A city's culture department runs museums, libraries and public fairs, and wants a photo booth that comes to its visitors. It will tender for a roaming photo booth service robot. An attendant steers it by radio through crowded halls. Guests, some of them seated, use a large touchscreen to take their picture and receive a 4 × 6 inch print. The robot has a friendly head that shows short texts, and it lights the faces itself. It must stop for an obstacle straight ahead.

The department already owns the printer (204 × 197 × 192 mm, 5.9 kg), power station (196 × 260 × 250 mm, 768 Wh, 7.8 kg), mini PC (0.6 kg) and camera (0.5 kg). Staff must be able to exchange each of them. No mains lead may enter the robot.

The maker is a sheet-metal and plastics workshop. It has no hard moulds, and each robot has to be built in five working days.

| Target | Value |
|---|---|
| Volume | 200 a year |
| Screen | 32 inch, upright; picture 0.5 to 1.4 m above the floor |
| Width, depth | 700 mm each at most |
| Height | 1,900 mm at most |
| Mass with equipment | 75 kg at most |
| Lens | 1.1 to 1.5 m high, aimed 10° or more each way |
| Turning on the spot | within a 0.8 m circle |
| Speed; ramp | 1 m/s; 1:12, up, down and parked |
| Stop when power fails | within 0.3 m from 0.7 m/s, level floor |
| Drive supply | 24 V, 150 W a motor |
| Running time; recharge | 5 h at 90 W average; 8 h |
| Printer's place | carries 6 kg |
| Interfaces | PC: VESA 75, M4; screen unit: VESA 200 × 200, M6 |
| Emergency stop | ISO 13850 |

---

**What the brief asks of the base**

I size the drive at the 75 kg limit. A 1:12 ramp pulls with 75 × 9.81 × 0.083 = 61 N, and rolling at 2% adds about 15 N. The tall screen and head invite pushes, so I design the upper structure for 100 N at head height. The robot itself tips before that, as the check shows.

**Layout choices**

| Choice | Taken | Rejected, and why |
|---|---|---|
| Driven axle | Mid-length, with four castors | On the rear castor line: the nose would swing on 329 + 186 = 515 mm, a circle of over 1 m |
| Driven wheels | Sprung | Rigid: at a ramp's foot the castors bridge the bend and lift the axle 8.4 mm clear |
| Frame | Two upright tubes | One middle tube: it stands in the printer's bay, or where the leads rise in front of it |
| Skin | Hung on the frame | Load-bearing: it has to come off for service |
| Head | Fixed | Turning: needs a bearing, a motor and a cable loop, and the brief asks only for text and light |

The 8.4 mm follows from castor swivels 219 mm ahead of the axle and 186 mm behind it: 219/12 × 186/405.

**Drive wheels that keep their grip**

Each wheel is a bought 6.5 inch hub motor, 24 V and 150 W, with no reducer.

| Axis | Needed | Given |
|---|---|---|
| Wheel torque, ramp at 75 kg | 76 N × 0.0825 m / 2 = 3.1 N m | 5 N m rated, 13 peak |
| Wheel speed | 1 m/s | 139 rpm × π × 0.165 m = 1.2 m/s |
| Brakes, parked on the ramp | 61 N | 2 × 4 N m / 0.0825 m = 97 N |

Springs close the brakes and 24 V opens them, so a power failure stops the robot.

A milled carrier clamps each axle and slides on two 10 mm rods, 10 mm up and 16 mm down. Two springs press on it with 27 mm × 1.13 N/mm = 30 N each. With the weight of motors and carriers, the two wheels carry about 200 N together. The castors keep the rest, so the screen does not rock on soft springs. If the tyre grips, peak torque pushes at the floor with 13 / 0.0825 = 158 N. The upper bushes lie 140 mm above the floor and the lower ones 39 mm under them, so the lower ones take 158 × 140 / 39 = 567 N, shared by two rods.

**A frame around the printer**

A 4 mm chassis plate carries castors, battery and drive electronics. Four posts, 111 mm long, hold a 3 mm deck above it. On the deck stands a welded column of two 40 × 40 × 2 mm tubes, 260 mm apart. The side webs inside them leave 214 mm for the 204 mm printer, and the door frame's window is equally wide. A 100 N push from the front at the head's centre, 1.43 m up, bends the tubes at the deck with 100 × 1.24 = 124 N m. Over two section moduli of 3,470 mm³ that is 18 MPa, against a yield of 235. The column's feet and welds and the head's inserts are still to be worked out for this push.

The power station stands low, on a shelf over the deck. The PC hangs under the printer's shelf, and 60 mm stays free above the printer for a hand.

**The screen as one unit**

The screen leans back by 13° from a lower edge at 541 mm. I buy a bare panel, 18 mm thick, and build a unit 52 mm deep. Its spine is a folded plate that also carries the boards, the loudspeakers and the rails for housing and cameras. Four 31 mm spacers pass freely through housing and chest to the steel mount, metal to metal. The unit hangs on four M6 studs while its nuts go on.

The camera sits on a bracket at a top corner and pans 15° each way. A ball lamp on the head tilts 20° up and 8° down. Screws clamp both by hand.

**Making 200 a year without hard moulds**

| Pieces | Material | Process and what it asks |
|---|---|---|
| Chassis plate, column, neck | Mild steel S235 | Laser-cut or sawn, powder coated; column and neck welded |
| Deck, board tray, rails, monitor plate | Aluminium 5052-H32 | Laser-cut; threads come from pressed-in nuts and standoffs |
| Posts, spacers, carriers, axle caps | Aluminium 6061-T6 | Bar stock, turned or milled |
| Guide rods | Stainless steel 303 | Turned and ground |
| Three body shells, screen housing | ABS, 3 and 2.5 mm | Vacuum formed; draft, round edges, wide holes |
| Head, neck cover, camera casing, print chute | ABS | Filament printed, painted |
| Ears, lamp diffuser | PETG | Filament printed; lets light through |
| Visor, light frame | Acrylic | Formed; laser-cut |

Front and chest shells are formed in one sheet and parted at 567 mm, behind the screen. A rubber H-profile fills the 3 mm side seams and takes up the trim. Large washers lie under the shells' screws: a bare M5 head would bear on only 38 mm² of ABS round its 6.5 mm hole, and the 15 mm washer bears on 144 mm².

**Power and leads**

A 24 V, 20 Ah pack feeds drives, lights and monitor. The power station feeds PC and printer. One low-voltage socket on the back charges both, on separate plus contacts and a shared minus. The stop button opens the drive relay and closes the brakes without the controller.

Motor leads leave through the hollow axles, with slack for the springing. Leads from the chassis to screen, head and switch panel rise through two deck grommets in front of the printer, then branch through 25 mm holes to the screen and through the 34 mm neck to the head. The rear range sensor's lead stays under the deck, between battery and wheel guard.

**Building and servicing it**

1. Castors, posts and rods go on the chassis; then wheel units, electronics and deck.
2. The column is bolted on; then PC, chest shell and screen unit.
3. Head with neck, then the rear shell with its range sensor.
4. Battery, power station and printer go in through the back.
5. Switch panel, door, front shell, lamp and camera follow.

The lower front comes off alone for fuses and boards. The battery lifts out through a deck hatch, but only after the power station and its shelf: a trade for a low centre of mass.

**Check against the brief**

| Target | Verdict |
|---|---|
| 200 a year, five-day build | No hard moulds needed; printing and forming capacity for 200 to be worked out, build time to be tested |
| Screen | Met: 32 inch, picture from 0.57 to 1.25 m |
| Width, depth | Met: about 570 mm with the camera panned; about 600 mm |
| Height | Met: 1,679 mm; 1,698 mm with the lamp tilted up |
| Mass | About 60 kg estimated; to be weighed |
| Lens | Met: 1,317 mm, 15° each way |
| Turning circle | Met: about 0.71 m, over the screen's lower corners |
| Speed, ramp | Met by calculation, on dry floors: 1.2 m/s; climbing needs a friction of 76/200 = 0.38, and dry rubber gives about 0.6 |
| Power-failure stop | 0.7² × 75 / (2 × 97) = 0.19 m plus brake closing time; to be tested |
| Drive supply | Met: 24 V, 150 W a motor |
| Running time | 480 Wh / 90 W = 5.3 h with a new pack; thin margin, to be tested; below 450/480 = 94% of its capacity the pack falls short, so a larger one and its room must be worked out |
| Recharge | 20 Ah / 6 A = 3.3 h and 768 Wh / 192 W = 4 h before losses; met |
| Printer's place | Met: 6 kg and the PC, 65 N at mid-shelf, give 65 × 214 / (4 × 154 mm³) = 23 MPa, of S235's 235 |
| Interfaces | Met: PC on 75 × 75 mm, M4; screen unit on 200 × 200 mm, M6 |
| Exchanging equipment | Met: through the door, the PC after the printer; the camera through its casing's lid |
| No mains lead | Met: charged with low-voltage direct current |
| Emergency stop | Not met yet: latching button on the back only, none at the front; conformity to be tested |
| Obstacle ahead | To be tested |
| Light on faces | To be tested in dim halls |
| Radio, texts, prints | Drawn: receiver, 48 × 12 LED matrix, 115 mm slot for 102 mm prints; radio range, legibility and the prints' fall to be tested |
| Cost | Not costed |

**Weak spots, and what must change**

- A firm push tips it. The sprung wheels take 200 N off the castors. With the mass over the axle and the rear castors swung inward, (60 × 9.81 − 200) × 0.163 / 1.5 = 42 N at 1.5 m lifts the front castors, and little more tips the robot. Fixed feet close above the floor, all round a wider skirt, have to catch the tilt. Their reach and height, and ballast if needed, must be worked out for the frame's 100 N from every side, within 700 mm each way, the 0.8 m circle and 75 kg, and for clearance at the ramp's foot, and tested.
- Full braking needs a friction of 97/200 = 0.49, so a wet floor lengthens the stop. A speed step for wet floors, which the attendant switches on, makes up for it on the level: it holds the robot to 0.4 m/s, from which a friction of 0.4² × 75 / (2 × 0.3 × 200) = 0.10 stops it within 0.3 m, plus brake closing time. A friction test has to confirm it. Wet ramps stay barred: parking there takes 61/200 = 0.31 at any speed.
- One range sensor looks ahead, and a second looks back from under the door, 115 mm above the floor. With the first alone, the robot would back blindly into guests at the print slot. The controller stops for either, and reverse is held to 0.4 m/s. Stopping for an obstacle behind is to be tested.
- The stop button is out of reach from the front, and guests must walk round to the back for their prints. Whether that will do is a question to the buyer, still open; if not, a chute to the side or front must be worked out. A second latching button at the front has to be wired in series with the one at the back. Its place, within a seated guest's reach, and its support must be worked out together with the feet: 1 m up, a press of (60 × 9.81 − 200) × 0.163 / 1 = 63 N already lifts the front castors.
- Only a compact printer passes the door.

To the buyer: the model that follows doesn't have the feet and the front stop button yet. The robot can't be released among visitors until both are built and tested, and until it has passed its tests of stopping for an obstacle ahead, for one behind and when power fails. Until a friction test has confirmed its wet-floor speed, it stays on dry floors.

design.py (build123d, millimetres) builds the pieces and their assembly, and ends with product, the parts list, where each made piece names the folder of its shop programs. Its other words: bodies: what moves as one, the first standing still; joins: how the copies of a body hold; joints: a tree, each at 0 in the pose drawn; stops: copies that meet at the end of a range; rolls: how it runs on the floor; springs: their two ends; cables: drawn only; order: each copy with the way it comes from, and how far; show: about six seconds of the product at work; along: threaded on before the wire is fixed; in_place: wound, tied or threaded where it sits; carries: the load of its use; yearly: how many are made in a year; spec: the ratings, loads, sizes and flows of such a product; turn: leaves its place by turning; drives: what moves each axis; tools: tool points with their payload. Part 1 of 4:

FILE: design.py
"""Roaming photo booth robot: a two-wheeled base, a leaning 32 inch touchscreen, a camera and a fixed head with a lettering visor.

The origin lies on the floor under the middle of the drive axle; the screen faces -y.
"""

import functools
import math
from bisect import bisect

from build123d import *


MIN, MID, MAX = Align.MIN, Align.CENTER, Align.MAX
UP, DOWN = (MID, MID, MIN), (MID, MID, MAX)
SIDES = (-1, 1)
ABOVE, BELOW, AHEAD, BEHIND, LEFT, RIGHT = (0, 0, 1), (0, 0, -1), (0, -1, 0), (0, 1, 0), (-1, 0, 0), (1, 0, 0)


def aim(at, way):
    """A place whose z axis points the given way."""
    return Plane(origin=at, z_dir=way).location


def corners(x, y, about=(0, 0)):
    return [(about[0] + a * x, about[1] + b * y) for a in SIDES for b in SIDES]


def mirrored(half):
    return half + [(-x, *rest) for x, *rest in reversed(half)]


def polar(radius, angle):
    return (radius * math.cos(math.radians(angle)), radius * math.sin(math.radians(angle)))


# Fasteners
CLEAR = {3: 3.4, 4: 4.5, 5: 5.5, 6: 6.6, 8: 9}  # clearance holes
WIDE = {3: 4, 4: 5.5, 5: 6.5, 6: 8}  # clearance holes in formed plastics, for their tolerance and their growth when warm
PITCH = {3: 0.5, 4: 0.7, 5: 0.8, 6: 1, 8: 1.25}
CAP_HEAD = {3: (5.5, 2.5), 4: (7, 3), 5: (8.5, 4), 6: (10, 5), 8: (13, 6)}  # ISO 4762: head, key
BUTTON_HEAD = {3: (5.7, 2), 4: (7.6, 2.5), 5: (9.5, 3), 6: (10.5, 4)}  # ISO 7380: head, key
LOCK_NUT = {3: (5.5, 2.4, 4), 4: (7, 3.2, 5), 6: (10, 5.2, 7)}  # ISO 10511: flats, hexagon, height
INSERT_L = {3: 4, 4: 8, 6: 10}  # heat-set inserts
CLINCH = {4: (5.4, 7.9), 5: (6.4, 8.7)}  # self-clinching nuts: hole, body
WAVE_WASHER, WASHER = (6.4, 12, 0.5), (6.4, 12, 1.6)  # M6: DIN 137 and ISO 7089
LARGE_WASHER = (4.3, 12, 1)  # M4: ISO 7093
SHELL_WASHER = (5.3, 15, 1.2)  # M5: DIN 9021
THICK_WASHER = {4: (4.3, 12, 1.6), 6: (6.4, 17, 3)}  # DIN 7349, over holes as wide as the head
STANDOFF_D, STANDOFF_L = 4.2, 8  # self-clinching, M3
LEAD_IN, GLUE = 0.5, 0.1
BOARD_T = 1.6

# Body. Rows: height, half width, depth to the front, depth to the back, fullness of the face, fullness of the flank
BODY_ROWS = [
    (30, 228, 262, 210, 2.4, 4),
    (58, 256, 293, 240, 2.4, 4),
    (88, 267, 307, 251, 2.4, 4),
    (130, 270.5, 311, 255, 2.4, 4),
    (190, 268, 299, 250, 2.4, 4),
    (260, 260, 270, 240, 2.4, 4),
    (340, 249, 222, 228, 2.4, 3.8),
    (430, 237, 176, 215, 2.4, 3.6),
    (540, 224, 140, 200, 2.4, 3.4),  # the back, and the torso behind the screen
    (700, 210, 112, 180, 2.5, 3.2),
    (900, 200, 92, 156, 2.6, 3),
    (1060, 193, 78, 133, 2.6, 3),
    (1150, 178, 70, 113, 2.5, 2.8),
    (1205, 146, 62, 92, 2.4, 2.5),
    (1245, 94, 52, 66, 2.2, 2.2),
    (1268, 49, 42, 44, 2, 2),
    (1290, 28, 34, 34, 2, 2),  # trimmed off
    (1330, 20, 28, 28, 2, 2),
]
BODY_LEVELS = [*range(46, 122, 3), 125, 130, 137, 146, 158, 174, 195, 220, *range(250, 1100, 40), 1120, 1145, 1168, 1188, 1205, 1220, 1233, 1244, 1253, 1261, 1269, 1277, 1286, 1297, 1310, 1325]
BODY_LOW, BODY_HIGH = 58, 1268
BODY_WALL, BODY_DRAFT, SEAM = 3, 3.5, 0.4
SIDE_GAP, STRIP_HALF, STRIP_WALL = 3, 7, 1  # between front and rear; an H-profile holds both edges flush and takes up their trim
STRIP_LEVELS = [60, 66, 74, 84, 96, 112, 130, 158, 195, *range(250, 1100, 60), 1120, 1145, 1168, 1188, 1205, 1220, 1233, 1244, 1253]
SPLIT_Z = 567  # the front's lower part comes off by itself, for the fuses and boards; the joint lies behind the screen
LIP_Z, LIP_UP, LIP_DOWN, LIP_OUT, LIP_HALF = 95, 22, 42, 21, 195  # the crescent lip: crest, run above and below it, stand-out, half width
NOSE_W, NOSE_H, NOSE_BACK, NOSE_HOLE = 190, 28, -262, 9  # a block in the lip leads knocks and feet into the chassis
NOSE_BOLTS = [(s * 70, -273) for s in SIDES]
PAD_CORNER, PAD_EDGE, PAD_BLEND = 30, 9, 8  # flats for the screen and the door
CHEST_PAD = (256, 270, 105, 18)  # width, height, depth, draft
BACK_PAD = (296, 900, 120, 12)
BACK_Y, BACK_Z, BACK_LEAN = 267, 150, 7
BACK = Pos(0, BACK_Y, BACK_Z) * Rot(0, 0, 180) * Rot(90 - BACK_LEAN, 0, 0)  # the foot of the back's flat; z points out

# Range sensor
SONAR_Z, SONAR_PITCH, SONAR_HOLE = 213, 30, 18
SONAR_SCREW_X, SONAR_SCREW_DROP = 34, 2
SONAR_CAN_D, SONAR_CAN_L, SONAR_BOARD, SONAR_FIX = 16, 15, (56, 28), 9
HOLDER_W, HOLDER_H, HOLDER_Y = 84, 30, -270
REAR_SONAR_Z, REAR_HOLDER_Y = 115, 233  # the second sensor looks back from under the door

# Castors, 50 mm with a 60 x 60 plate
CASTOR_D = 50  # wheel diameter
CASTOR_W = 20  # tread width
CASTOR_H = 70  # total height, floor to plate top
CASTOR_PL = 60  # plate length
CASTOR_PW = 60  # plate width
CASTOR_PT = 2  # plate thickness
CASTOR_HX = 48  # bolt holes apart, along the plate's length
CASTOR_HY = 48  # bolt holes apart, along its width
CASTOR_HOLE = 6.2  # bolt hole
CASTOR_OFF = 23  # axle behind the swivel axis
CASTOR_HUB = 25  # hub length, between the fork's legs
CASTOR_AXLE = 6  # axle bolt
CASTOR_T = 2  # fork sheet thickness
CASTOR_RACE = 40  # diameter of the swivel bearing
CASTOR_RH = 8  # height of the swivel bearing
CASTOR_X, CASTOR_FRONT = 140, -219
CASTOR_REAR, CASTOR_SKEW = 186, 22  # the rear plates are turned to lie along the skirt, as far back as it allows
CASTORS = [(s * CASTOR_X, y) for y in (CASTOR_FRONT, CASTOR_REAR) for s in SIDES]
CASTOR_PLATES = [Pos(x, y, CASTOR_H) * Rot(0, 0, -math.copysign(CASTOR_SKEW, x) * (y > 0)) for x, y in CASTORS]
CASTOR_BOLTS = [tuple((plate * Pos(*p)).position)[:2] for plate in CASTOR_PLATES for p in corners(CASTOR_HX / 2, CASTOR_HY / 2)]

# Chassis and deck
CHASSIS_T = 4
FLOOR = CASTOR_H + CHASSIS_T
# its rim backs the skirt all round the nose
CHASSIS_OUTLINE = mirrored([(50, -297, 60), (125, -279, 60), (190, -238, 60), (226, -184, 60), (244, -120, 60), (244, 95, 60), (218, 168, 40), (176, 207, 40), (124, 227, 40), (60, 237, 60)])
WHEEL_SLOT, AXLE_SLOT = (54, 176), (76, 52)
POST_D, POST_L, POST_X, POST_Y, POST_TAP = 20, 111, 130, 105, 20
POSTS = corners(POST_X, POST_Y)
DECK_Z, DECK_T = FLOOR + POST_L, 3
DECK_TOP = DECK_Z + DECK_T
DECK_OUTLINE = mirrored([(165, -137, 20), (256, -45, 20), (256, 60, 40), (247, 128, 15), (150, 205, 20)])
GROMMET_HOLE, GROMMET_BORE, GROMMET_D, GROMMET_LIP = 40, 32, 48, 2.5
GROMMETS = [(s * 32, -102) for s in SIDES]
HATCH_W, HATCH_Y = 202, (-10, 188)  # the battery lifts out here
TAB_W, TAB_T, TAB_FOOT, TAB_LEG, TAB_LEAN, TAB_FIX, TAB_SCREW, TAB_PLAY = 18, 2, 29, 21, 5.5, 20, 13, 0.2
TAB_SLIDE = 2  # each way, to meet the shell
SPLIT_PITCH = 28  # between the two screws of a tab that bridges the front's joint
OUTRIGGER_Z, OUTRIGGER = SPLIT_Z - SPLIT_PITCH / 2 - TAB_SCREW, (60, 64)
TABS = [(s, y, z) for z, rows in ((DECK_TOP, (-20, 20, 110)), (OUTRIGGER_Z, (20, -20))) for y in rows for s in SIDES]  # side, y, foot's height; the last two bridge the joint

# Hub motors, 6.5 inch; along the axle from its shoulder
TYRE_D, TYRE_W, TRACK = 165, 46, 400
AXLE_Z = TYRE_D / 2
AXLE_D, AXLE_FLATS, AXLE_L, AXLE_BORE = 16, 14, 35, 9
HUB_MID, HUB_W, HUB_R, HUB_WALL = 28, 48, 63, 4
STATOR_R, STATOR_W, STATOR_TEETH, MAGNET_T, MAGNETS = 54, 24, 27, 3, 30
STATOR_BORE, SPIDER_T = 74, 3
BRAKE_D, BRAKE_L, BRAKE_DISC, BRAKE_GAP = 72, 17, 2.5, 0.2  # springs close it, 24 V opens it; drawn open
BEARING_BORE, BEARING_D, BEARING_W = 17, 35, 10  # 6003-2RS
SHOULDER_X = TRACK / 2 - HUB_MID

# Wheel springing; heights from the axle
BUMP, DROOP = 10, 16
CARRIER_W, CARRIER_L, CARRIER_LOW, CARRIER_TOP = 32, 116, 13.5, 62.5
CLAMP_L, CLAMP_GAP, CAP_T, AXLE_SEAT = 48, 1, 20, 16.1
CLAMP_BOLTS, CLAMP_TAP = corners(8, 16), 14
ROD_D, ROD_X, ROD_Y, ROD_TAP = 9.92, SHOULDER_X - CARRIER_W / 2, 42, 12
SPIGOT_D, SPIGOT_L, SPIGOT_SEAT, SPIGOT_LEAD = 6.98, 2.5, 7, 0.3  # each end of a rod stands in a reamed hole, H7
ROD_L, TOMMY_D, TOMMY_DOWN = POST_L + 2 * SPIGOT_L, 3, 22  # a pin in the cross hole holds the rod while its screws are tightened
RODS = corners(ROD_X, ROD_Y)
BUSH_BORE, BUSH_D, BUSH_L, BUSH_FLANGE, BUSH_FLANGE_T = 10, 16, 16, 22, 3
# The springs press 30 N each as fitted and 12 N at full droop. With their own weight the two wheels carry 200 N, enough to grip under
# the brakes; the other 60 to 70% of the weight stays on the castors, which keep the robot upright
SPRING_D, SPRING_WIRE, SPRING_COILS, SPRING_FREE = 15, 1.3, 10, 64  # 1.13 N/mm
SPRING_Z = AXLE_Z + CARRIER_TOP + BUSH_FLANGE_T
SPRING_L = DECK_Z - SPRING_Z
BUMP_D, BUMP_H, BUMP_STUD = 30, 30, 20
DROOP_D, DROOP_BORE, DROOP_T = 24, 10, 3
GUARD_X, GUARD_T, GUARD_R, GUARD_W, GUARD_H, GUARD_FOOT, GUARD_NOTCH, GUARD_FIX = 114, 2, 3, 180, 106, 24, (60, 34), (16, 72)
GUARD_BOLTS = corners(GUARD_X + GUARD_FIX[0], GUARD_FIX[1])

# Battery and drive electronics
BATTERY, BATTERY_Y, BATTERY_SOCKET, BATTERY_GRIP, FOAM_T = (190, 150, 80), 108, (60, 65), (100, 20, 14), 5
TRAY_T, TRAY_R, TRAY_L, TRAY_W, TRAY_H, TRAY_FIX = 1.5, 1.5, 180, 157, 30, (80, 55)
BATTERY_Z = FLOOR + TRAY_T + FOAM_T
STRAP_W, STRAP_T, STRAP_SLOT = 25, 1.5, (4, 28)
BATTERY_STRAPS = [BATTERY_Y + s * 30 for s in SIDES]
BOARD_TRAY, BOARD_TRAY_Y = (216, 236, 2), -140
BOARD_TRAY_BOLTS = [(-98, -30), (98, -30), (-98, -140), (98, -250)]
TRAY_TOP = FLOOR + BOARD_TRAY[2]
DRIVER, DRIVER_AT, DRIVER_FIX, DRIVER_BASE = (150, 90, 31), (-30, -85), (70, 30), 3
DRIVER_SOCKETS = {"left": -48, "bus": -16, "supply": 16, "right": 48}
FUSE_BOX, FUSE_AT, FUSE_FIX = (48, 86, 32), (80, -85), 37
RELAY, RELAY_AT, RELAY_FIX = (28, 28, 30), (86, -170), -21
RADIO, RADIO_AT = (26, 36, 12), (84, -222)
CONTROL, CONTROL_AT, CONTROL_FIX = (160, 100), (-22, -204), (75, 45)
CONTROL_Z = FLOOR + STANDOFF_L
CONTROL_PLUGS = {"supply": (62, 42), "stop": (46, 42), "relay": (31, 42), "brakes": (14, 42), "bus": (-4, 42), "strip": (-22, 42), "matrix": (-41, 42), "lamps": (-54, 42), "serial": (-64, 42),
                 "fan": (34, -42), "sonar": (20, -42), "rear sonar": (6, -42), "radio": (50, -42)}
UNIT_BOLTS = [*corners(*DRIVER_FIX, DRIVER_AT), *[(FUSE_AT[0], FUSE_AT[1] + s * FUSE_FIX) for s in SIDES], (RELAY_AT[0], RELAY_AT[1] + RELAY_FIX)]

# Screen
SCREEN_W, SCREEN_H, SCREEN_R, BAND = 456, 752, 20, 8
SCREEN_Y, SCREEN_Z, SCREEN_LEAN = -275, 541, 13  # the lower edge
SCREEN = Pos(0, SCREEN_Y, SCREEN_Z) * Rot(90 - SCREEN_LEAN, 0, 0) * Pos(0, SCREEN_H / 2, 0)  # the middle of the glass; z points at the guest
PICTURE, BEZEL_T = (393, 698), 3
BEZEL_PLAY, GASKET_T = 1.4, 2  # a black foam strip, squeezed by 30%, fills the play round the glass
SCREEN_D, FRAME_T, HOUSING_WALL, HOUSING_DRAFT, HOUSING_EDGE = 52, 8, 2.5, 3, 8
STRIP_W, STRIP_T = 10, 2
PANEL, PANEL_BOSS = (420, 722, 18), 5
PANEL_BOLTS = corners(100, 200)  # VESA 400 x 200, M6
VESA = corners(100, 100)  # VESA 200 x 200, M6
MONITOR_PLATE, MONITOR_LIP, MONITOR_WINDOW, MONITOR_WINDOW_Y = (236, 724, 2), 22, (130, 24), 85
MONITOR_RELIEF, MONITOR_RELIEF_Y = (150, 110), 275
MONITOR_Z = -PANEL[2] - PANEL_BOSS - MONITOR_PLATE[2]
MOUNT_PLAY = 1  # the chest lies free between housing and mount
MOUNT_Z = -SCREEN_D - BODY_WALL - MOUNT_PLAY
SPACER_D, SPACER_L, SPACER_TAP = 16, MONITOR_Z - MOUNT_Z, 14  # through both skins, metal to metal
STUD_L, STUD_OUT, STUD_HOLE = 25, 13, 7  # the screen hangs on four studs while its nuts go on
MONITOR_BOARDS = {"video": ((140, 60), (0, 160)), "backlight": ((120, 50), (0, -160)), "touch": ((50, 36), (-80, -45))}  # size, place
SPEAKER, SPEAKER_FIX, SPEAKERS = (45, 100, 21), 56, [(s * 55, -270) for s in SIDES]
MONITOR_STANDOFFS = [p for size, at in MONITOR_BOARDS.values() for p in corners(size[0] / 2 - 4, size[1] / 2 - 4, at)] + [(x, y + s * SPEAKER_FIX) for x, y in SPEAKERS for s in SIDES]
AIR_D, AIR_PITCH, AIR_Y = 6, 12, 270  # sound leaves low in the housing's back, and warm air high
AIR_HOLES = [(x + s * AIR_PITCH / 2, y + k * AIR_PITCH) for x, y in SPEAKERS for s in SIDES for k in range(-3, 4)] + [(k * AIR_PITCH, AIR_Y) for k in range(-5, 6)]
LOOM_D, LOOMS = 25, [(s * 32, 0) for s in SIDES]
LEAD_D, LEAD_HOLES = 14, [(s * 85, 335) for s in SIDES]  # pass a USB-C plug
RAIL, RAIL_Y, RAIL_RELIEF = (410, 64, 3), 330, 20  # inside the housing, in front of the camera brackets
RAIL_Z = HOUSING_WALL - SCREEN_D
CROSS_RAIL_W, CROSS_RAILS, HOUSING_FIX = 30, (45, -345), 190  # they hold the housing near its rim
LIP_FIX, LIP_ROWS, HEAD_HOLE = 130, (RAIL_Y - 18, RAIL_Y + 18), 10  # rails to monitor plate; the screws' heads lie in holes of the housing
LIP_BOLTS = [(s * LIP_FIX, y) for y in (*LIP_ROWS, *CROSS_RAILS) for s in SIDES]
HOUSING_BOLTS = [(s * HOUSING_FIX, y) for y in CROSS_RAILS for s in SIDES]

# Column
TUBE, TUBE_WALL, TUBE_R, TUBE_TOP, VENT_D, VENT_UP = 40, 2, 4, 1150, 6, 130
FOOT, FOOT_X, FOOT_RELIEF = (68, 244, 4), 137, 15
TUBE_LOW = DECK_TOP + FOOT[2]
WEB_T, GUSSET = 3, (66, 90)
WEB_X = POST_X - TUBE / 2 - WEB_T
TOP_T, TOP_OUTLINE = 4, mirrored([(45, -42, 20), (156, -26, 5), (156, 26, 5), (45, 42, 20)])
RIB_Z, RIB_HOLE, RIB_HOLES = (866, 940), 46, (-85, 65, 125)
SHELF_Z, SHELF_T, SHELF_Y, STAY_H, LOW_STAY_Z = 590, 2, (-40, 191), 30, 330  # leaves 60 for a hand over the printer
TIE_SLOT, TIE_PITCH, TIE_EDGE = (6, 3), 18, 14  # for the harness's ties, along the shelf's front edge
EDGE_TRIM, EDGE_WALL, EARTH_AT = (200, 8), 1.5, (-94, -25)
MOUNT, MOUNT_WINDOW = (230, 236, 4), (130, 170)
NECK_D, NECK_WALL, FLANGE_D, FLANGE_T, NECK_FOOT_T, FLANGE_R, NECK_WAY, DRIVER_WAY = 40, 2, 74, 4, 6, 29, 34, 8
NECK_BOLTS = [polar(FLANGE_R, a) for a in (0, 90, 180, 270)]
HEAD_BOLTS = [polar(FLANGE_R, a) for a in (45, 135, 225, 315)]

# Optional equipment
UNIT_FOOT_D, UNIT_FOOT_H, STOP_REACH = 18, 6, 14.5  # rubber feet, and how far from each a screw's head stands as its stop
STATION, STATION_Y, STATION_FEET = (196, 260, 250), 65, (78, 117)
STATION_SOCKETS, STATION_SOCKET_Z = {"earth": -88, "mains": -62, "PC": 56, "charge": 80}, 226  # on the face toward the door
STATION_SHELF, STATION_SHELF_T = (STATION[0], 278), 3  # it shuts the battery's hatch
STATION_Z = DECK_TOP + STATION_SHELF_T
STATION_STOPS = corners(STATION_FEET[0], STATION_FEET[1] + STOP_REACH, (0, STATION_Y))
PRINTER, PRINTER_Y, PRINTER_FEET, PRINTER_STRAP_Y, PRINT_Z = (204, 197, 192), 79, (82, 78), 138, SHELF_Z + 84
PRINTER_STOPS = corners(PRINTER_FEET[0], PRINTER_FEET[1] + STOP_REACH, (0, PRINTER_Y))
PC, PC_Y = (117, 112, 50), 55
PC_BOLTS = corners(37.5, 37.5, (0, PC_Y))  # VESA 75, M4

# Door and switch panel; heights along the back's flat
DOOR_OPENING, DOOR_MID, DOOR_R, DOOR_GAP, DOOR_REBATE = (230, 684), 370, 12, 1.5, 8
DOOR_FRAME, DOOR_FRAME_T = (278, 876), 2
HINGE_L, HINGE_W, HINGE_T, HINGE_KNUCKLE, HINGE_PIN, HINGE_FIX = 50, 50, 1.5, 7, 3.5, (17, 16)
HINGES = [(-DOOR_OPENING[0] / 2, DOOR_MID + s * 230) for s in SIDES]
HINGE_BOLTS = {leaf: [(x + leaf * HINGE_FIX[0], y + s * HINGE_FIX[1]) for x, y in HINGES for s in SIDES] for leaf in SIDES}
LOCK_AT, LOCK_D, LOCK_FLATS, LOCK_L, LOCK_HEAD, LOCK_PLUG, LOCK_CAM = (86, DOOR_MID), 19, 16, 12, 23, 13, (35, 16, 2)
LOCK_PLAY = 0.5  # between the cam and the frame
SLOT, SLOT_Y, BEZEL, BEZEL_FIX = (115, 10), 527, (150, 44, 5), 67  # for 4 x 6 inch prints, 102 x 152
# a hood turns each print down along the door; it drops into the pocket and stands there, clear of the next one
HOOD_R, HOOD_ARC, POCKET_W, POCKET_WALL, POCKET_DROP, POCKET_OUT, POCKET_FRONT = 45, 100, 118, 2.4, 200, 36, 32
SWITCH_OPENING, SWITCH_MID, SWITCH_PANEL = (206, 116), 805, (260, 140, 2)
SWITCH_BOLTS = corners(120, 55, (0, SWITCH_MID))
RIM_BOLTS = [(128, y) for x, y in HINGES]
FRAME_BOLTS = [*HINGE_BOLTS[-1], *SWITCH_BOLTS, *RIM_BOLTS]
FAN, FAN_T, FAN_BORE, FAN_HUB, FAN_BOLTS = 80, 25, 76, 35, corners(35.75, 35.75)
GRILLE_SLOT, GRILLE_PITCH = 4, 7
STOP_AT, STOP_HOLE = (74, 0), 22.3  # for a 22 mm button
MAIN_AT, CHARGE_AT = (-73, 20), (-73, -35)
CHARGE_HOLE, CHARGE_FLANGE, CHARGE_DEEP, CHARGE_FIX = 24, (26, 31, 2), 22, [(s * 9.5, -s * 12) for s in SIDES]  # XLR socket, D size
CHARGE_BOLTS = [(CHARGE_AT[0] + x, CHARGE_AT[1] + y) for x, y in CHARGE_FIX]

# Emergency stop button
STOP_D = 22  # threaded body in the hole
STOP_COLLAR = 29.5  # collar diameter
STOP_COLLAR_H = 11  # collar height
STOP_HEAD = 40  # mushroom head diameter
STOP_HEAD_H = 19  # head height
STOP_RISE = 39  # head's top above the panel, without a key
STOP_TRAVEL = 5  # travel to the latch
STOP_KEY_D = 0  # lock barrel in the head, 0 for twist release
STOP_PANEL = 2  # panel thickness that it is drawn for
STOP_MAX_PANEL = 5  # thickest panel
STOP_NUT = 29  # fixing ring diameter
STOP_NUT_H = 6  # fixing ring height
STOP_DEEP = 47  # depth behind the panel's front, without solder tabs
STOP_BLOCK_W = 10  # width of one contact block
STOP_BLOCK_L = 38  # length of the contact blocks
STOP_BLOCKS = 2  # contact blocks side by side
STOP_SCREW = 5.5  # head of a terminal screw, turned from behind (0: solder tabs)
STOP_TERM_W = 0  # solder tab's width (0: screw terminals)
STOP_TERM_T = 0  # solder tab's thickness
STOP_TERM_L = 0  # solder tab's length

# Main switch
MAIN_PLATE, MAIN_SINK = (64, 64, 6), 2.5  # front plate, and how deep its screws' heads lie
MAIN_BOLTS, MAIN_TAP = corners(24, 24), 12  # M4, into the switch
MAIN_HOLE, MAIN_SHAFT = 12, 7.8  # in the panel
MAIN_BODY, MAIN_BASE, MAIN_STAGE = 58, 22, 12.8  # square; depth of the indexing part, and of each of the two contact stages
MAIN_KNOB, MAIN_GRIP, MAIN_TURN = (38, 26), (44, 10), 60

# Head; from the middle of its sphere
HEAD_R, HEAD_Z, CHIN = 131, 1431, 114
HEAD_WALL, HEAD_FLOOR, HEAD_CEILING, WINDOW_INSET, WINDOW_Y = 2.4, 10, 120, 18, -98
HEAD_BOSSES, HEAD_BOSS_D, HEAD_WELL, HEAD_POCKET_Y, HEAD_GRIP = corners(60, 84), 13, 8.5, 72, 4.8
NECK_TOP = HEAD_Z - CHIN
NECK_WAIST, NECK_WAIST_Z, NECK_BASE = 46, 1288, 51
COVER_LAND = 1.2  # blunt rims
NECK_PAD_T, NECK_PAD_SQUEEZE = 5, 1.5  # foam that lifts the cover against the chin
COVER_LOW, COVER_HIGH = BODY_HIGH + NECK_PAD_T - NECK_PAD_SQUEEZE, NECK_TOP
EAR_X, EAR_R, EAR_TIP_R = 120, 52, 46  # a 45 degree cone with a round tip
EAR_WALL, EAR_BORE, EAR_WAY, EAR_SEAT = 2, 92, 80, 3
VISOR_R, VISOR_SIDE, VISOR_TOP, VISOR_LOW, VISOR_BOW, VISOR_CORNER = 133.1, 107.5, 56, -69, 600, 22
VISOR_T = 2
VISOR_Y = -math.sqrt(VISOR_R**2 - VISOR_SIDE**2)
VISOR_SCREW_X, VISOR_SCREW_Z = 100, -4
VISOR_WAYS = [Vector(s * VISOR_SCREW_X, -math.sqrt(VISOR_R**2 - VISOR_SCREW_X**2 - VISOR_SCREW_Z**2), VISOR_SCREW_Z).normalized() for s in SIDES]
MATRIX_ARC, MATRIX_H, MATRIX_Z = 42, 44, 10
MATRIX_R, MATRIX_T, CRADLE_T, CRADLE_ARC, CRADLE_H, CRADLE_Y, CRADLE_FIX, CRADLE_RISE = 114, 2, 3, 47, 52, -42, 104, 12
CRADLE_BOLTS = [(s * CRADLE_FIX, MATRIX_Z + CRADLE_RISE) for s in SIDES]
LAMP_BOARD_D, LAMP_FIX, LAMP_BOSS_D, LAMP_PLUG = 70, 30, 8, 8

# Ball lamp
BALL_R, BALL_RIM, BALL_Y, BALL_Z = 55, 0.8, -40, 1624
BALL_WALL, BALL_BORE, BALL_LIP, LAMP_WAY = 2, 102, 3, 8
LIP_PLAY, BARB, BARB_DOWN, BARB_ARC = 0.2, 0.6, 1.8, 24  # the diffuser snaps over three barbs
LAMP_FOOT, LAMP_FOOT_Y = (46, 36, 12), 22
LAMP_SEAT = HEAD_R + 0.2
LAMP_FOOT_Z = HEAD_Z + LAMP_SEAT
PIVOT_Z, LUG_R, LUG_W = 1587, 12, 16
LAMP_BOLTS, LAMP_LEAD_Y = [(-16, s * 10) for s in SIDES], 50
LAMP_TILT, LUG_HEEL = (-20, 8), (4, 15, 14)  # the lug's heel and toe land on the foot: from, to, height

# Camera and cube; the casing from the foot of the lens's axis
CAMERA_X, CUBE_X, BRACKET_Z = -174, 161, 1274
BRACKET_W, BRACKET_T, BRACKET_SHELF, BRACKET_LEG, BRACKET_FIX, PIVOT_BACK = 44, 3, 58, 82, 12, 28
BRACKET_ROWS = (34, 72)
RUBBER_PAD, PAN, PAN_STUD, PAN_STUD_R = (38, 24, 2), 15, (8, 4.5), 19
TRIPOD_D, TRIPOD_PITCH, TRIPOD_L, CUBE_SCREW_L, CUBE_TAP = 6.35, 1.27, 14, 10, 6  # 1/4-20 UNC; each goes 4.5 into its socket, as ISO 1222 asks
CASING_H, LENS_Z, LENS_D, LENS_OUT, COLLAR_D, COLLAR_L = 88, 41, 73, 36, 82, 14
CASING_OUTLINE = [(54, 0, 5), (54, CASING_H, 5), (-91, CASING_H, 8), (-94, 69, 8), (-126, 50, 20), (-94, 0, 16)]
CASING_SLOT, CASING_SLOT_AT, SHOE = (38, 2.4), (-55, 83), (38, 24, 7)
CASING_FRONT, CASING_D, CASING_WALL, CASING_FLOOR, LID_T = -28, 53, 3, 4, 2.4
CASING_BOSSES = [(47, 81), (-103, 46), (-86, 10)]
CAMERA_BODY, CAMERA_PORT = (122, 36, 70), (30, 30)
CUBE, CUBE_R, CUBE_WINDOW, CUBE_Z, CUBE_FOOT = 59, 9, 41, 23, (47, 34, 18)
CUBE_D = 32


# ---------------------------------------------------------------- outlines and skins


def rounded(points):
    """A polygon from (x, y) and (x, y, corner radius) points."""
    turning = sum(a[0] * b[1] - a[1] * b[0] for a, b in zip(points, points[1:] + points[:1]))
    with BuildSketch() as shape:
        Polygon(*[p[:2] for p in (points if turning > 0 else points[::-1])], align=None)
        for x, y, radius in (p for p in points if len(p) > 2):
            fillet(shape.vertices().sort_by_distance((x, y, 0))[0], radius)
    return shape.sketch


def bent(line, thickness, radius):
    """The section of a folded sheet, in the xz plane, from its outside line, which turns left at each bend."""
    ways = [(Vector(b) - Vector(a)).normalized() for a, b in zip(line, line[1:])]
    lefts = [Vector(-w.Y, w.X) for w in (ways[0], *ways, ways[-1])]
    inner = [Vector(p) + (a + b) * (thickness / (1 + a.dot(b))) for p, a, b in zip(line, lefts, lefts[1:])]
    inner = [(p.X, p.Y) for p in reversed(inner)]
    return Plane.XZ * rounded([line[0], *[(*p, radius + thickness) for p in line[1:-1]], line[-1], inner[0], *[(*p, radius) for p in inner[1:-1]], inner[-1]])


def between(rows, z):
    """The row at height z, on curves that pass through the given rows."""
    k = min(max(bisect([r[0] for r in rows], z) - 1, 0), len(rows) - 2)

    def slope(i, c):
        a, b, d = rows[max(i - 1, 0)], rows[i], rows[min(i + 1, len(rows) - 1)]
        return (d[c] - a[c]) / (d[0] - a[0]) if (b[c] - a[c]) * (d[c] - b[c]) >= 0 else 0

    h = rows[k + 1][0] - rows[k][0]
    t = (z - rows[k][0]) / h
    return [(1 + 2 * t) * (1 - t) ** 2 * rows[k][c] + t * (1 - t) ** 2 * h * slope(k, c) + t * t * (3 - 2 * t) * rows[k + 1][c] + t * t * (t - 1) * h * slope(k + 1, c) for c in range(1, len(rows[0]))]


def body_point(side, z, turn):
    """A point of the body's skin: side -1 is the front half, and turn runs from 0 at the right seam to pi at the left one."""
    half, front, rear, face, flank = between(BODY_ROWS, z)
    c, s, r = math.cos(turn), math.sin(turn), 1
    for _ in range(12):
        r *= (abs(r * c) ** face + max(r * s, 0) ** flank) ** (-2 / (face + flank))
    depth = (rear if side > 0 else front) * r * s
    x = (half - math.tan(math.radians(BODY_DRAFT)) * depth) * r * c
    if side < 0 and abs(x) < LIP_HALF and -LIP_DOWN < z - LIP_Z < LIP_UP:
        depth += LIP_OUT * math.cos(math.pi / 2 * (z - LIP_Z) / (LIP_UP if z > LIP_Z else LIP_DOWN)) ** 2 * (1 - (x / LIP_HALF) ** 2) ** 1.4
    return Vector(x, side * depth, z)


def body_normal(side, z, turn):
    along = body_point(side, z, turn + 0.002) - body_point(side, z, turn - 0.002)
    return along.cross(body_point(side, z + 0.2, turn) - body_point(side, z - 0.2, turn)).normalized() * side


def under_skin(side, z, turn, inset):
    """The point at height z that lies inset under the skin, and the skin's normal over it."""
    level = z
    for _ in range(4 if inset else 0):
        level = z + inset * body_normal(side, level, turn).Z
    normal = body_normal(side, level, turn)
    spot = body_point(side, level, turn) - normal * inset
    return Vector(spot.X, spot.Y, z), normal


def inside_shell(side, z, x=None, y=None, hand=1):
    """The point of the shell's inner face at height z and at the given x, or at the given y on that hand, and the normal there."""
    low, high = (0, math.pi) if y is None else (0, hand * math.pi / 2)
    for _ in range(22):
        turn = (low + high) / 2
        spot, normal = under_skin(side, z, turn + math.pi * (hand < 0), BODY_WALL)
        low, high = (turn, high) if (spot.X > x if y is None else abs(spot.Y) < abs(y)) else (low, turn)
    return spot, normal


@functools.cache
def body_loft(side, inset):
    """One half of the bell and torso, inset under the skin; it runs a little past the seam and the ends."""
    past, steps = 0.1 + 0.01 * inset, 32
    sections = []
    for z in BODY_LEVELS if inset else BODY_LEVELS[1:-1]:
        spots = [under_skin(side, z, -past + (math.pi + 2 * past) * k / steps, inset)[0] for k in range(steps + 1)]
        sections.append(Wire([Edge.make_spline(spots, parameters=list(range(steps + 1))), Edge.make_line(spots[-1], spots[0])]))
    return Solid.make_loft(sections)


def flat_pad(width, height, depth, draft, inset):
    """A drafted pad with a round edge; its face lies inset under z = 0."""
    grow = (depth - inset) * math.tan(math.radians(draft)) - inset / math.cos(math.radians(draft))
    with BuildPart() as pad:
        with BuildSketch(Plane.XY.offset(inset - depth)):
            RectangleRounded(width + 2 * grow, height + 2 * grow, PAD_CORNER + grow)
        extrude(amount=depth - 2 * inset, taper=draft)
        fillet(pad.edges().group_by(Axis.Z)[-1], PAD_EDGE - inset)
    return pad.part


@functools.cache
def body_half(side, inset):
    """The half with its pad blended in: the screen's in front, the door's behind."""
    place, sizes = (SCREEN * Pos(0, 0, -SCREEN_D), CHEST_PAD) if side < 0 else (BACK * Pos(0, BACK_PAD[1] / 2, 0), BACK_PAD)
    half = body_loft(side, inset).fuse(place * flat_pad(*sizes, inset)).solids()[0]
    skin = max(half.faces().filter_by(GeomType.BSPLINE), key=lambda face: face.area)
    return half.fillet(PAD_BLEND + inset, skin.inner_wires()[0].edges())


def bare_shell(side, low=BODY_LOW, high=BODY_HIGH):
    with BuildPart() as shell:
        add(body_half(side, 0))
        with Locations((0, side * SIDE_GAP / 2, low)):
            Box(600, 400, high - low, align=(MID, MIN if side > 0 else MAX, MIN), mode=Mode.INTERSECT)
        add(body_half(side, BODY_WALL), mode=Mode.SUBTRACT)
    return shell.part


def on(place, x, y, z=0):
    """A point given on a place, in the product's frame."""
    return (place * Pos(x, y, z)).position


def way_of(place, way=ABOVE):
    return on(place, *way) - place.position


def tab_place(hand, y, z):
    """A shell tab, with its leg against the shell, and the place of its screw on the shell's outside."""
    spot, normal = inside_shell(1 if y > 0 else -1, z + TAB_SCREW, y=y, hand=hand)
    out = Vector(normal.X, normal.Y, 0).normalized()
    heel = spot + out * (TAB_SCREW * math.tan(math.radians(TAB_LEAN)) - TAB_PLAY)
    return Plane((heel.X, heel.Y, z), out, ABOVE).location, aim(spot + normal * BODY_WALL, normal)


def tab_nut(up=0):
    """The place of a nut on a tab's leg, so far above the usual one."""
    return Rot(0, -TAB_LEAN, 0) * aim((-TAB_T, 0, (TAB_SCREW + up) / math.cos(math.radians(TAB_LEAN))), LEFT)


def chest_screw(hand, tab):
    """The place of the upper screw of a tab that bridges the front's joint."""
    nut = on(tab * tab_nut(SPLIT_PITCH), 0, 0, -TAB_T)
    spot, normal = inside_shell(-1, nut.Z, y=nut.Y, hand=hand)
    return aim(spot + normal * BODY_WALL, normal)


TAB_PLACES, TAB_SCREWS = zip(*[tab_place(*tab) for tab in TABS])
PLAIN_TABS, BRIDGE_TABS = TAB_PLACES[:-2], TAB_PLACES[-2:]
CHEST_SCREWS = [chest_screw(hand, tab) for hand, tab in zip(SIDES, BRIDGE_TABS)]
TAB_BOLTS = [on(place, -TAB_FIX, 0) for place in TAB_PLACES]
SONAR_SCREWS = [aim(spot + normal * BODY_WALL, normal) for spot, normal in (inside_shell(-1, SONAR_Z - SONAR_SCREW_DROP, x=s * SONAR_SCREW_X) for s in SIDES)]
REAR_SONAR_SCREWS = [aim(spot + normal * BODY_WALL, normal) for spot, normal in (inside_shell(1, REAR_SONAR_Z, x=s * SONAR_SCREW_X) for s in SIDES)]


def plane_y(place, depth, z):
    """Where the plane at that depth on a leaning place passes height z."""
    spot, normal = on(place, 0, 0, depth), way_of(place)
    return spot.Y - (z - spot.Z) * normal.Z / normal.Y


BRACKET_Y = plane_y(SCREEN, -SCREEN_D, BRACKET_Z)
BRACKETS = [Plane((x, BRACKET_Y, BRACKET_Z), AHEAD, BELOW).location for x in (CAMERA_X, CUBE_X)]
BRACKET_TOP = on(SCREEN.inverse(), 0, BRACKET_Y, BRACKET_Z).Y
BRACKET_BOLTS = [(x + s * BRACKET_FIX, BRACKET_TOP - row) for x in (CAMERA_X, CUBE_X) for row in BRACKET_ROWS for s in SIDES]


# The drilled holes of the body's shells: each one's place on the outside, and its diameter
FRONT_HOLES = [
    *[(screw, WIDE[5]) for screw in TAB_SCREWS if screw.position.Y < 0],
    *[(screw, CLEAR[3]) for screw in SONAR_SCREWS],
    *[(aim(inside_shell(-1, SONAR_Z, x=s * SONAR_PITCH / 2)[0] + Vector(AHEAD) * BODY_WALL, AHEAD), SONAR_HOLE) for s in SIDES],
]
CHEST_HOLES = [(screw, WIDE[5]) for screw in CHEST_SCREWS] + [(SCREEN * Pos(*p, -SCREEN_D), d) for points, d in ((VESA, SPACER_D + 4), (LOOMS, LOOM_D)) for p in points]
REAR_HOLES = [
    *[(screw, WIDE[5]) for screw in TAB_SCREWS if screw.position.Y > 0],
    *[(BACK * Pos(*p), WIDE[4]) for p in FRAME_BOLTS],
    *[(screw, CLEAR[3]) for screw in REAR_SONAR_SCREWS],
    *[(aim(inside_shell(1, REAR_SONAR_Z, x=s * SONAR_PITCH / 2)[0] + Vector(BEHIND) * BODY_WALL, BEHIND), SONAR_HOLE) for s in SIDES],
]


def back_openings():
    """The door's and the switch panel's openings, seen from behind: the middle's height, width and height."""
    return [(on(BACK, 0, mid, -BODY_WALL / 2).Z, w, h * math.cos(math.radians(BACK_LEAN))) for mid, (w, h) in ((DOOR_MID, DOOR_OPENING), (SWITCH_MID, SWITCH_OPENING))]


# ---------------------------------------------------------------- body shells


def make_front_shell():
    with BuildPart() as shell:
        add(bare_shell(-1, high=SPLIT_Z - SEAM / 2))
        for place, diameter in FRONT_HOLES:
            with Locations(place):
                Cylinder(diameter / 2, 6 * BODY_WALL, mode=Mode.SUBTRACT)
    return shell.part


def make_chest_shell():
    with BuildPart() as shell:
        add(bare_shell(-1, low=SPLIT_Z + SEAM / 2))
        for place, diameter in CHEST_HOLES:
            with Locations(place):
                Cylinder(diameter / 2, 3 * BODY_WALL, mode=Mode.SUBTRACT)
    return shell.part


def make_rear_shell():
    with BuildPart() as shell:
        add(bare_shell(1))
        with BuildSketch(Plane.XZ):
            for z, width, height in back_openings():
                with Locations((0, z)):
                    RectangleRounded(width, height, DOOR_R)
        extrude(amount=-2 * BACK_Y, mode=Mode.SUBTRACT)
        for place, diameter in REAR_HOLES:
            with Locations(place):
                Cylinder(diameter / 2, 3 * BODY_WALL, mode=Mode.SUBTRACT)
    return shell.part


def seam_section(z):
    """The H-profile across the right seam at height z; its legs follow the two shells."""
    spot, ahead = [Vector(between(BODY_ROWS, level)[0], 0, level) for level in (z, z + 0.2)]
    out = Vector(BEHIND).cross(ahead - spot).normalized()
    fall = sum(inside_shell(side, z, y=STRIP_HALF)[0].X - inside_shell(side, z, y=STRIP_WALL / 2)[0].X for side in SIDES) / 2 * out.X
    top, bottom = GLUE, -BODY_WALL - GLUE
    half = [(STRIP_HALF, top + fall + STRIP_WALL / 2), (STRIP_HALF, top + fall), (STRIP_WALL / 2, top), (STRIP_WALL / 2, bottom), (STRIP_HALF, bottom + fall), (STRIP_HALF, bottom + fall - STRIP_WALL)]
    outline = [(0, top + STRIP_WALL), *half, (0, bottom - STRIP_WALL), *[(-y, w) for y, w in reversed(half)]]
    return Face(Wire.make_polygon([spot + Vector(BEHIND) * y + out * w for y, w in outline]))


def make_seam_strip():
    with BuildPart() as strip:
        loft([seam_section(z) for z in STRIP_LEVELS])
    return strip.part


def make_nose_block():
    with BuildPart() as block:
        with Locations((0, NOSE_BACK, FLOOR)):
            Box(NOSE_W, NOSE_W, NOSE_H, align=(MID, MAX, MIN))
        add(Pos(0, 2 * GLUE, 0) * body_loft(-1, BODY_WALL), mode=Mode.INTERSECT)
        with Locations(*[aim((*p, FLOOR), BELOW) for p in NOSE_BOLTS]):
            Hole(3.5, INSERT_L[6] + 3)
    return block.part


def tab_angle(*ups):
    """An angle with a slot in its foot, and a nut's hole in its leg at each of these heights above the usual one."""
    with BuildPart() as angle:
        extrude(bent([(-TAB_FOOT, 0), (0, 0), polar(TAB_LEG + max(ups), 90 + TAB_LEAN)], TAB_T, TAB_T), amount=TAB_W / 2, both=True)
        with BuildSketch():
            with Locations((-TAB_FIX, 0)):
                SlotCenterToCenter(2 * TAB_SLIDE, CLEAR[5])
        extrude(amount=TAB_T, mode=Mode.SUBTRACT)
        with Locations(*[tab_nut(up) for up in ups]):
            Cylinder(CLINCH[5][0] / 2, 3 * TAB_T, mode=Mode.SUBTRACT)
    return angle.part


def make_shell_tab():
    return tab_angle(0)


def make_bridge_tab():
    return tab_angle(0, SPLIT_PITCH)


def sensor_holder(side, y, z, screws):
    """A block that fits the shell's inner face; side -1 is the front."""
    with BuildPart() as holder:
        with BuildSketch(Plane.XZ.offset(-y)):
            with Locations((0, z)):
                RectangleRounded(HOLDER_W, HOLDER_H, 4)
                with GridLocations(SONAR_PITCH, 0, 2, 1):
                    Circle(SONAR_CAN_D / 2 + 0.3, mode=Mode.SUBTRACT)
        extrude(amount=-side * HOLDER_H)
        add(body_loft(side, BODY_WALL), mode=Mode.INTERSECT)
        with Locations(*[screw * Pos(0, 0, -BODY_WALL) for screw in screws], *[aim((0, y, z + s * SONAR_FIX), (0, -side, 0)) for s in SIDES]):
            Cylinder(2, 2 * (INSERT_L[3] + 3), mode=Mode.SUBTRACT)
    return holder.part


def make_sensor_holder():
    return sensor_holder(-1, HOLDER_Y, SONAR_Z, SONAR_SCREWS)


def make_rear_sensor_holder():
    return sensor_holder(1, REAR_HOLDER_Y, REAR_SONAR_Z, REAR_SONAR_SCREWS)


def make_range_sensor():
    with BuildPart() as sensor:
        Box(*SONAR_BOARD, BOARD_T, align=DOWN)
        with GridLocations(SONAR_PITCH, 0, 2, 1):
            Cylinder(SONAR_CAN_D / 2, SONAR_CAN_L, align=UP)
        with GridLocations(0, 2 * SONAR_FIX, 1, 2):
            Hole(CLEAR[3] / 2)
        with Locations((SONAR_PITCH / 2, 0, -BOARD_T)):  # socket
            Box(12, 6, 7, align=DOWN)
    return sensor.part


# ---------------------------------------------------------------- chassis


def strap_slots(width, rows):
    return [(s * (width + STRAP_T) / 2, y) for y in rows for s in SIDES]


CHASSIS_THREADS = [*GUARD_BOLTS, *corners(*TRAY_FIX, (0, BATTERY_Y)), *BOARD_TRAY_BOLTS, *UNIT_BOLTS]
CHASSIS_SEATS, DECK_SEATS = [Pos(*p, CHASSIS_T) for p in RODS], [aim((*p, 0), BELOW) for p in RODS]


def make_chassis_plate():
    with BuildPart() as plate:
        with BuildSketch():
            add(rounded(CHASSIS_OUTLINE))
            with GridLocations(TRACK, 0, 2, 1):
                RectangleRounded(*WHEEL_SLOT, 6, mode=Mode.SUBTRACT)
            with GridLocations(TRACK - WHEEL_SLOT[0] - AXLE_SLOT[0] + 12, 0, 2, 1):
                RectangleRounded(AXLE_SLOT[0] + 12, AXLE_SLOT[1], 4, mode=Mode.SUBTRACT)
            with Locations(*strap_slots(BATTERY[0], BATTERY_STRAPS)):
                Rectangle(*STRAP_SLOT, mode=Mode.SUBTRACT)
            with Locations((0, BATTERY_Y), (CONTROL_AT[0], CONTROL_AT[1] + 10)):  # windows, shut by the trays
                RectangleRounded(130, 110, 15, mode=Mode.SUBTRACT)
        extrude(amount=CHASSIS_T)
        for points, diameter in ((CASTOR_BOLTS, CLEAR[6]), (NOSE_BOLTS, NOSE_HOLE), (POSTS, CLEAR[8]), (CHASSIS_THREADS, 4)):
            with Locations(*points):
                Hole(diameter / 2)
        with Locations(*CHASSIS_SEATS):
            CounterSinkHole(SPIGOT_SEAT / 2, SPIGOT_SEAT / 2 + SPIGOT_LEAD, counter_sink_angle=90)
    return plate.part


DECK_NUTS = [(p.X, p.Y) for p in TAB_BOLTS if p.Z < OUTRIGGER_Z - 1] + STATION_STOPS


def make_deck():
    with BuildPart() as deck:
        with BuildSketch():
            add(rounded(DECK_OUTLINE))
            with Locations((0, sum(HATCH_Y) / 2)):
                RectangleRounded(HATCH_W, HATCH_Y[1] - HATCH_Y[0], 6, mode=Mode.SUBTRACT)
        extrude(amount=DECK_T)
        for points, diameter in ((POSTS, CLEAR[8]), (GROMMETS, GROMMET_HOLE), (DECK_NUTS, CLINCH[5][0])):
            with Locations(*points):
                Hole(diameter / 2)
        with Locations(*DECK_SEATS):
            CounterSinkHole(SPIGOT_SEAT / 2, SPIGOT_SEAT / 2 + SPIGOT_LEAD, counter_sink_angle=90)
    return deck.part


def make_station_shelf():
    with BuildPart() as shelf:
        with BuildSketch():
            with Locations((0, STATION_Y)):
                RectangleRounded(*STATION_SHELF, 8)
        extrude(amount=STATION_SHELF_T)
        with Locations(*STATION_STOPS):
            Hole(CLEAR[5] / 2)
    return shelf.part


def tapped_bar(diameter, length, thread, depth):
    """A round bar, chamfered, with a thread in each end; the drill runs three pitches deeper."""
    core, drilled = thread - PITCH[thread], depth + 3 * PITCH[thread]
    with BuildPart() as bar:
        Cylinder(diameter / 2, length, align=UP)
        chamfer(bar.edges().filter_by(GeomType.CIRCLE), LEAD_IN)
        with Locations(aim((0, 0, 0), BELOW), (0, 0, length)):
            Cylinder(thread / 2, depth, align=DOWN, mode=Mode.SUBTRACT)
            Cylinder(round(core + 0.001, 1) / 2, drilled, align=DOWN, mode=Mode.SUBTRACT)
    return bar.part


def make_deck_post():
    return tapped_bar(POST_D, POST_L, 8, POST_TAP)

def make_guide_rod():
    with BuildPart() as rod:
        with Locations((0, 0, SPIGOT_L)):
            Cylinder(ROD_D / 2, POST_L, align=UP)
        chamfer(rod.edges().filter_by(GeomType.CIRCLE), SPIGOT_LEAD)
        Cylinder(SPIGOT_D / 2, ROD_L, align=UP)
        chamfer(rod.edges().group_by(Axis.Z)[0] + rod.edges().group_by(Axis.Z)[-1], SPIGOT_LEAD)
        with Locations(aim((0, 0, 0), BELOW), (0, 0, ROD_L)):
            Cylinder(2, ROD_TAP, align=DOWN, mode=Mode.SUBTRACT)
            Cylinder((4 - PITCH[4]) / 2, ROD_TAP + 3 * PITCH[4], align=DOWN, mode=Mode.SUBTRACT)
        with Locations(aim((0, 0, ROD_L - TOMMY_DOWN), BEHIND)):
            Cylinder(TOMMY_D / 2, ROD_D, mode=Mode.SUBTRACT)
    return rod.part


def make_grommet():
    with BuildPart() as grommet:
        Cylinder(GROMMET_HOLE / 2, DECK_T, align=UP)
        with Locations((0, 0, -GROMMET_LIP), (0, 0, DECK_T)):
            Cylinder(GROMMET_D / 2, GROMMET_LIP, align=UP)
        Hole(GROMMET_BORE / 2)
    return grommet.part


def make_castor_plate():
    with BuildPart() as plate:
        with Locations((0, 0, -CASTOR_PT / 2)):
            Box(CASTOR_PL, CASTOR_PW, CASTOR_PT)
        fillet(plate.edges().filter_by(Axis.Z), 2.5 * CASTOR_PT)
        with GridLocations(CASTOR_HX, CASTOR_HY, 2, 2):
            Hole(CASTOR_HOLE / 2)
        with Locations((0, 0, -CASTOR_PT)):  # upper ball race
            Cone(0.36 * CASTOR_RACE, 0.46 * CASTOR_RACE, 0.45 * CASTOR_RH, rotation=(180, 0, 0), align=(Align.CENTER, Align.CENTER, Align.MIN))
        floor = CASTOR_PT + CASTOR_RH + CASTOR_T
        with Locations((0, 0, -floor / 2 - 0.2)):  # king pin, riveted under the fork
            Cylinder(CASTOR_AXLE / 2 + 1, floor + 0.4 - CASTOR_PT)
        with Locations((0, 0, -floor - 0.2)):
            Cone(0.8 * CASTOR_AXLE + 1, 0.6 * CASTOR_AXLE, 0.3 * CASTOR_AXLE, rotation=(180, 0, 0), align=(Align.CENTER, Align.CENTER, Align.MIN))
        Cylinder(0.8 * CASTOR_AXLE, CASTOR_PT, mode=Mode.SUBTRACT)  # the pin's head lies sunk in the plate
    return plate.part


def make_castor_fork():
    top, axle = -CASTOR_PT - CASTOR_RH, CASTOR_D / 2 - CASTOR_H
    with BuildPart() as fork:
        with BuildSketch(Plane.YZ):  # bent sheet: a crown and two legs
            with Locations((0, top - CASTOR_H)):
                RectangleRounded(CASTOR_HUB + 2 * CASTOR_T, 2 * CASTOR_H, 2.5 * CASTOR_T)
                RectangleRounded(CASTOR_HUB, 2 * CASTOR_H - 2 * CASTOR_T, 1.5 * CASTOR_T, mode=Mode.SUBTRACT)
        extrude(amount=2 * CASTOR_D, both=True)
        with BuildSketch(Plane.XZ):  # outline from the side
            with Locations((-CASTOR_OFF, axle)):
                Circle(1.3 * CASTOR_AXLE)
            with Locations((0, top - CASTOR_RH / 2)):
                Rectangle(CASTOR_RACE, CASTOR_RH)
            make_hull()
        extrude(amount=CASTOR_D, both=True, mode=Mode.INTERSECT)
        with Locations((0, 0, top)):  # lower ball race
            Cone(CASTOR_RACE / 2, 0.46 * CASTOR_RACE, 0.5 * CASTOR_RH, align=(Align.CENTER, Align.CENTER, Align.MIN))
        with Locations((0, 0, top)):
            Cylinder(CASTOR_AXLE / 2 + 1.1, 3 * CASTOR_RH, mode=Mode.SUBTRACT)
        with Locations(Location((-CASTOR_OFF, 0, axle), (90, 0, 0))):
            Cylinder(CASTOR_AXLE / 2, CASTOR_HUB + 2 * CASTOR_T + 1.6 * CASTOR_AXLE)
        for side in (-1, 1):  # bolt head and nut
            with BuildSketch(Plane((-CASTOR_OFF, side * (CASTOR_HUB / 2 + CASTOR_T), axle), (1, 0, 0), (0, side, 0))):
                RegularPolygon(0.8 * CASTOR_AXLE, 6, major_radius=False)
            extrude(amount=0.65 * CASTOR_AXLE)
    return fork.part


def make_castor_wheel():
    with BuildPart() as wheel:
        with Locations(Location((-CASTOR_OFF, 0, CASTOR_D / 2 - CASTOR_H), (90, 0, 0))):
            Cylinder(CASTOR_D / 2, CASTOR_W)
        fillet(wheel.edges().filter_by(GeomType.CIRCLE), 0.16 * CASTOR_W)
        for side in (-1, 1):
            with Locations(Location((-CASTOR_OFF, side * CASTOR_W / 2, CASTOR_D / 2 - CASTOR_H), (90, 0, 0))):
                Cylinder(0.38 * CASTOR_D, 0.06 * CASTOR_W, mode=Mode.SUBTRACT)  # the rim lies in from the tread
                Cylinder(0.33 * CASTOR_D, 0.6 * CASTOR_W, mode=Mode.SUBTRACT)
        with Locations(Location((-CASTOR_OFF, 0, CASTOR_D / 2 - CASTOR_H), (90, 0, 0))):
            Cylinder(0.9 * CASTOR_AXLE + 2, CASTOR_HUB - 0.4)
            Cylinder(CASTOR_AXLE / 2 + 0.1, 2 * CASTOR_HUB, mode=Mode.SUBTRACT)
    return wheel.part


# ---------------------------------------------------------------- drive wheels

HUB_IN, HUB_OUT = HUB_MID - HUB_W / 2, HUB_MID + HUB_W / 2
BEARING_Z = (HUB_IN + 1, HUB_OUT - 2 - BEARING_W)
MAGNET_R = STATOR_R + 0.5
SPIDER_Z = HUB_MID - STATOR_W / 2
BRAKE_Z = SPIDER_Z + SPIDER_T


def make_hub_stator():
    with BuildPart() as stator:
        Cylinder(AXLE_D / 2, AXLE_L, align=DOWN)
        Box(AXLE_FLATS, AXLE_D, AXLE_L, align=DOWN, mode=Mode.INTERSECT)
        Cylinder(BEARING_BORE / 2, BEARING_Z[1] + BEARING_W, align=UP)
        with Locations((0, 0, BEARING_Z[0] + BEARING_W)):  # collar between the bearings
            Cylinder(11, BEARING_Z[1] - BEARING_Z[0] - BEARING_W, align=UP)
        with BuildSketch(Plane.XY.offset(HUB_MID)):  # laminations and their wound teeth
            Circle(STATOR_R)
            Circle(STATOR_BORE / 2, mode=Mode.SUBTRACT)
            with PolarLocations(STATOR_R - 2, STATOR_TEETH):
                Rectangle(20, 2.5, mode=Mode.SUBTRACT)
        extrude(amount=STATOR_W / 2, both=True)
        with Locations((0, 0, SPIDER_Z)):  # spider
            Cylinder(STATOR_BORE / 2 + 2, SPIDER_T, align=UP)
        with Locations((0, 0, HUB_MID - 6)):  # the cables' way
            Cylinder(AXLE_BORE / 2, AXLE_L + HUB_MID, align=DOWN, mode=Mode.SUBTRACT)
    return stator.part


def make_hub_encoder():
    with BuildPart() as encoder:
        with BuildSketch(Plane.XY.offset(SPIDER_Z)):
            Circle(36)
            Circle(23, mode=Mode.SUBTRACT)
        extrude(amount=-BOARD_T)
        with Locations((0, 0, SPIDER_Z - BOARD_T)), PolarLocations(30, 3):  # Hall sensors
            Box(5, 6, 4, align=DOWN)
    return encoder.part


def make_hub_brake():
    with BuildPart() as brake:
        with Locations((0, 0, BRAKE_Z)):
            Cylinder(BRAKE_D / 2, BRAKE_L, align=UP)
        Hole(11)
        with Locations((0, 0, BRAKE_Z + BRAKE_L - 4)):  # between the coil's body and its armature
            add(ring(BRAKE_D - 6, BRAKE_D, 1), mode=Mode.SUBTRACT)
    return brake.part


def make_hub_brake_disc():
    face = BRAKE_Z + BRAKE_L + BRAKE_GAP
    with BuildPart() as disc:
        with Locations((0, 0, face)):
            Cylinder(BRAKE_D / 2 - 2, BRAKE_DISC, align=UP)
            Cylinder(BEARING_D / 2 + HUB_WALL, BEARING_Z[1] - face, align=UP)
        Hole(BEARING_D / 2)
    return disc.part


def make_hub_rotor():
    bore = MAGNET_R + MAGNET_T
    with BuildPart() as rotor:
        with BuildSketch(Plane.XZ):
            add(rounded([(bore, HUB_IN + HUB_WALL), (HUB_R, HUB_IN + HUB_WALL), (HUB_R, HUB_OUT, 2), (0, HUB_OUT), (0, HUB_OUT - 1.5), (BEARING_D / 2 - 2, HUB_OUT - 1.5), (BEARING_D / 2 - 2, BEARING_Z[1] + BEARING_W),
                         (BEARING_D / 2, BEARING_Z[1] + BEARING_W), (BEARING_D / 2, BEARING_Z[1]), (BEARING_D / 2 + HUB_WALL, BEARING_Z[1]), (BEARING_D / 2 + HUB_WALL, HUB_OUT - HUB_WALL), (bore, HUB_OUT - HUB_WALL)]))
        revolve(axis=Axis.Z)
        with Locations((0, 0, HUB_MID)), PolarLocations(MAGNET_R, MAGNETS):
            Box(MAGNET_T + 1, 9.5, STATOR_W, align=(MIN, MID, MID))
    return rotor.part


def make_hub_cover():
    with BuildPart() as cover:
        with Locations((0, 0, HUB_IN)):
            Cylinder(HUB_R, HUB_WALL, align=UP)
            Cylinder(BEARING_D / 2 + HUB_WALL, BEARING_W + 1, align=UP)
        with Locations((0, 0, BEARING_Z[0])):
            Cylinder(BEARING_D / 2, BEARING_W, align=UP, mode=Mode.SUBTRACT)
        Hole(BEARING_D / 2 - 2, depth=HUB_W)
        with Locations((0, 0, HUB_IN)), PolarLocations(HUB_R - 5, 6):  # its own screws
            Cylinder(3, 1.5, align=DOWN)
    return cover.part


def ring(bore, diameter, width):
    with BuildPart() as part:
        Cylinder(diameter / 2, width, align=UP)
        Hole(bore / 2)
    return part.part


def make_hub_inner_ring():
    return ring(BEARING_BORE, 22.8, BEARING_W)


def make_hub_outer_ring():
    return ring(22.9, BEARING_D, BEARING_W)


def make_hub_tyre():
    low, high = HUB_MID - TYRE_W / 2, HUB_MID + TYRE_W / 2
    with BuildPart() as tyre:
        with BuildSketch(Plane.XZ):
            add(rounded([(HUB_R, low), (AXLE_Z, low, 10), (AXLE_Z, high, 10), (HUB_R, high)]))
            with Locations(*[(AXLE_Z, HUB_MID + s * 7) for s in SIDES]):  # tread grooves
                Rectangle(5, 2.5, mode=Mode.SUBTRACT)
        revolve(axis=Axis.Z)
    return tyre.part
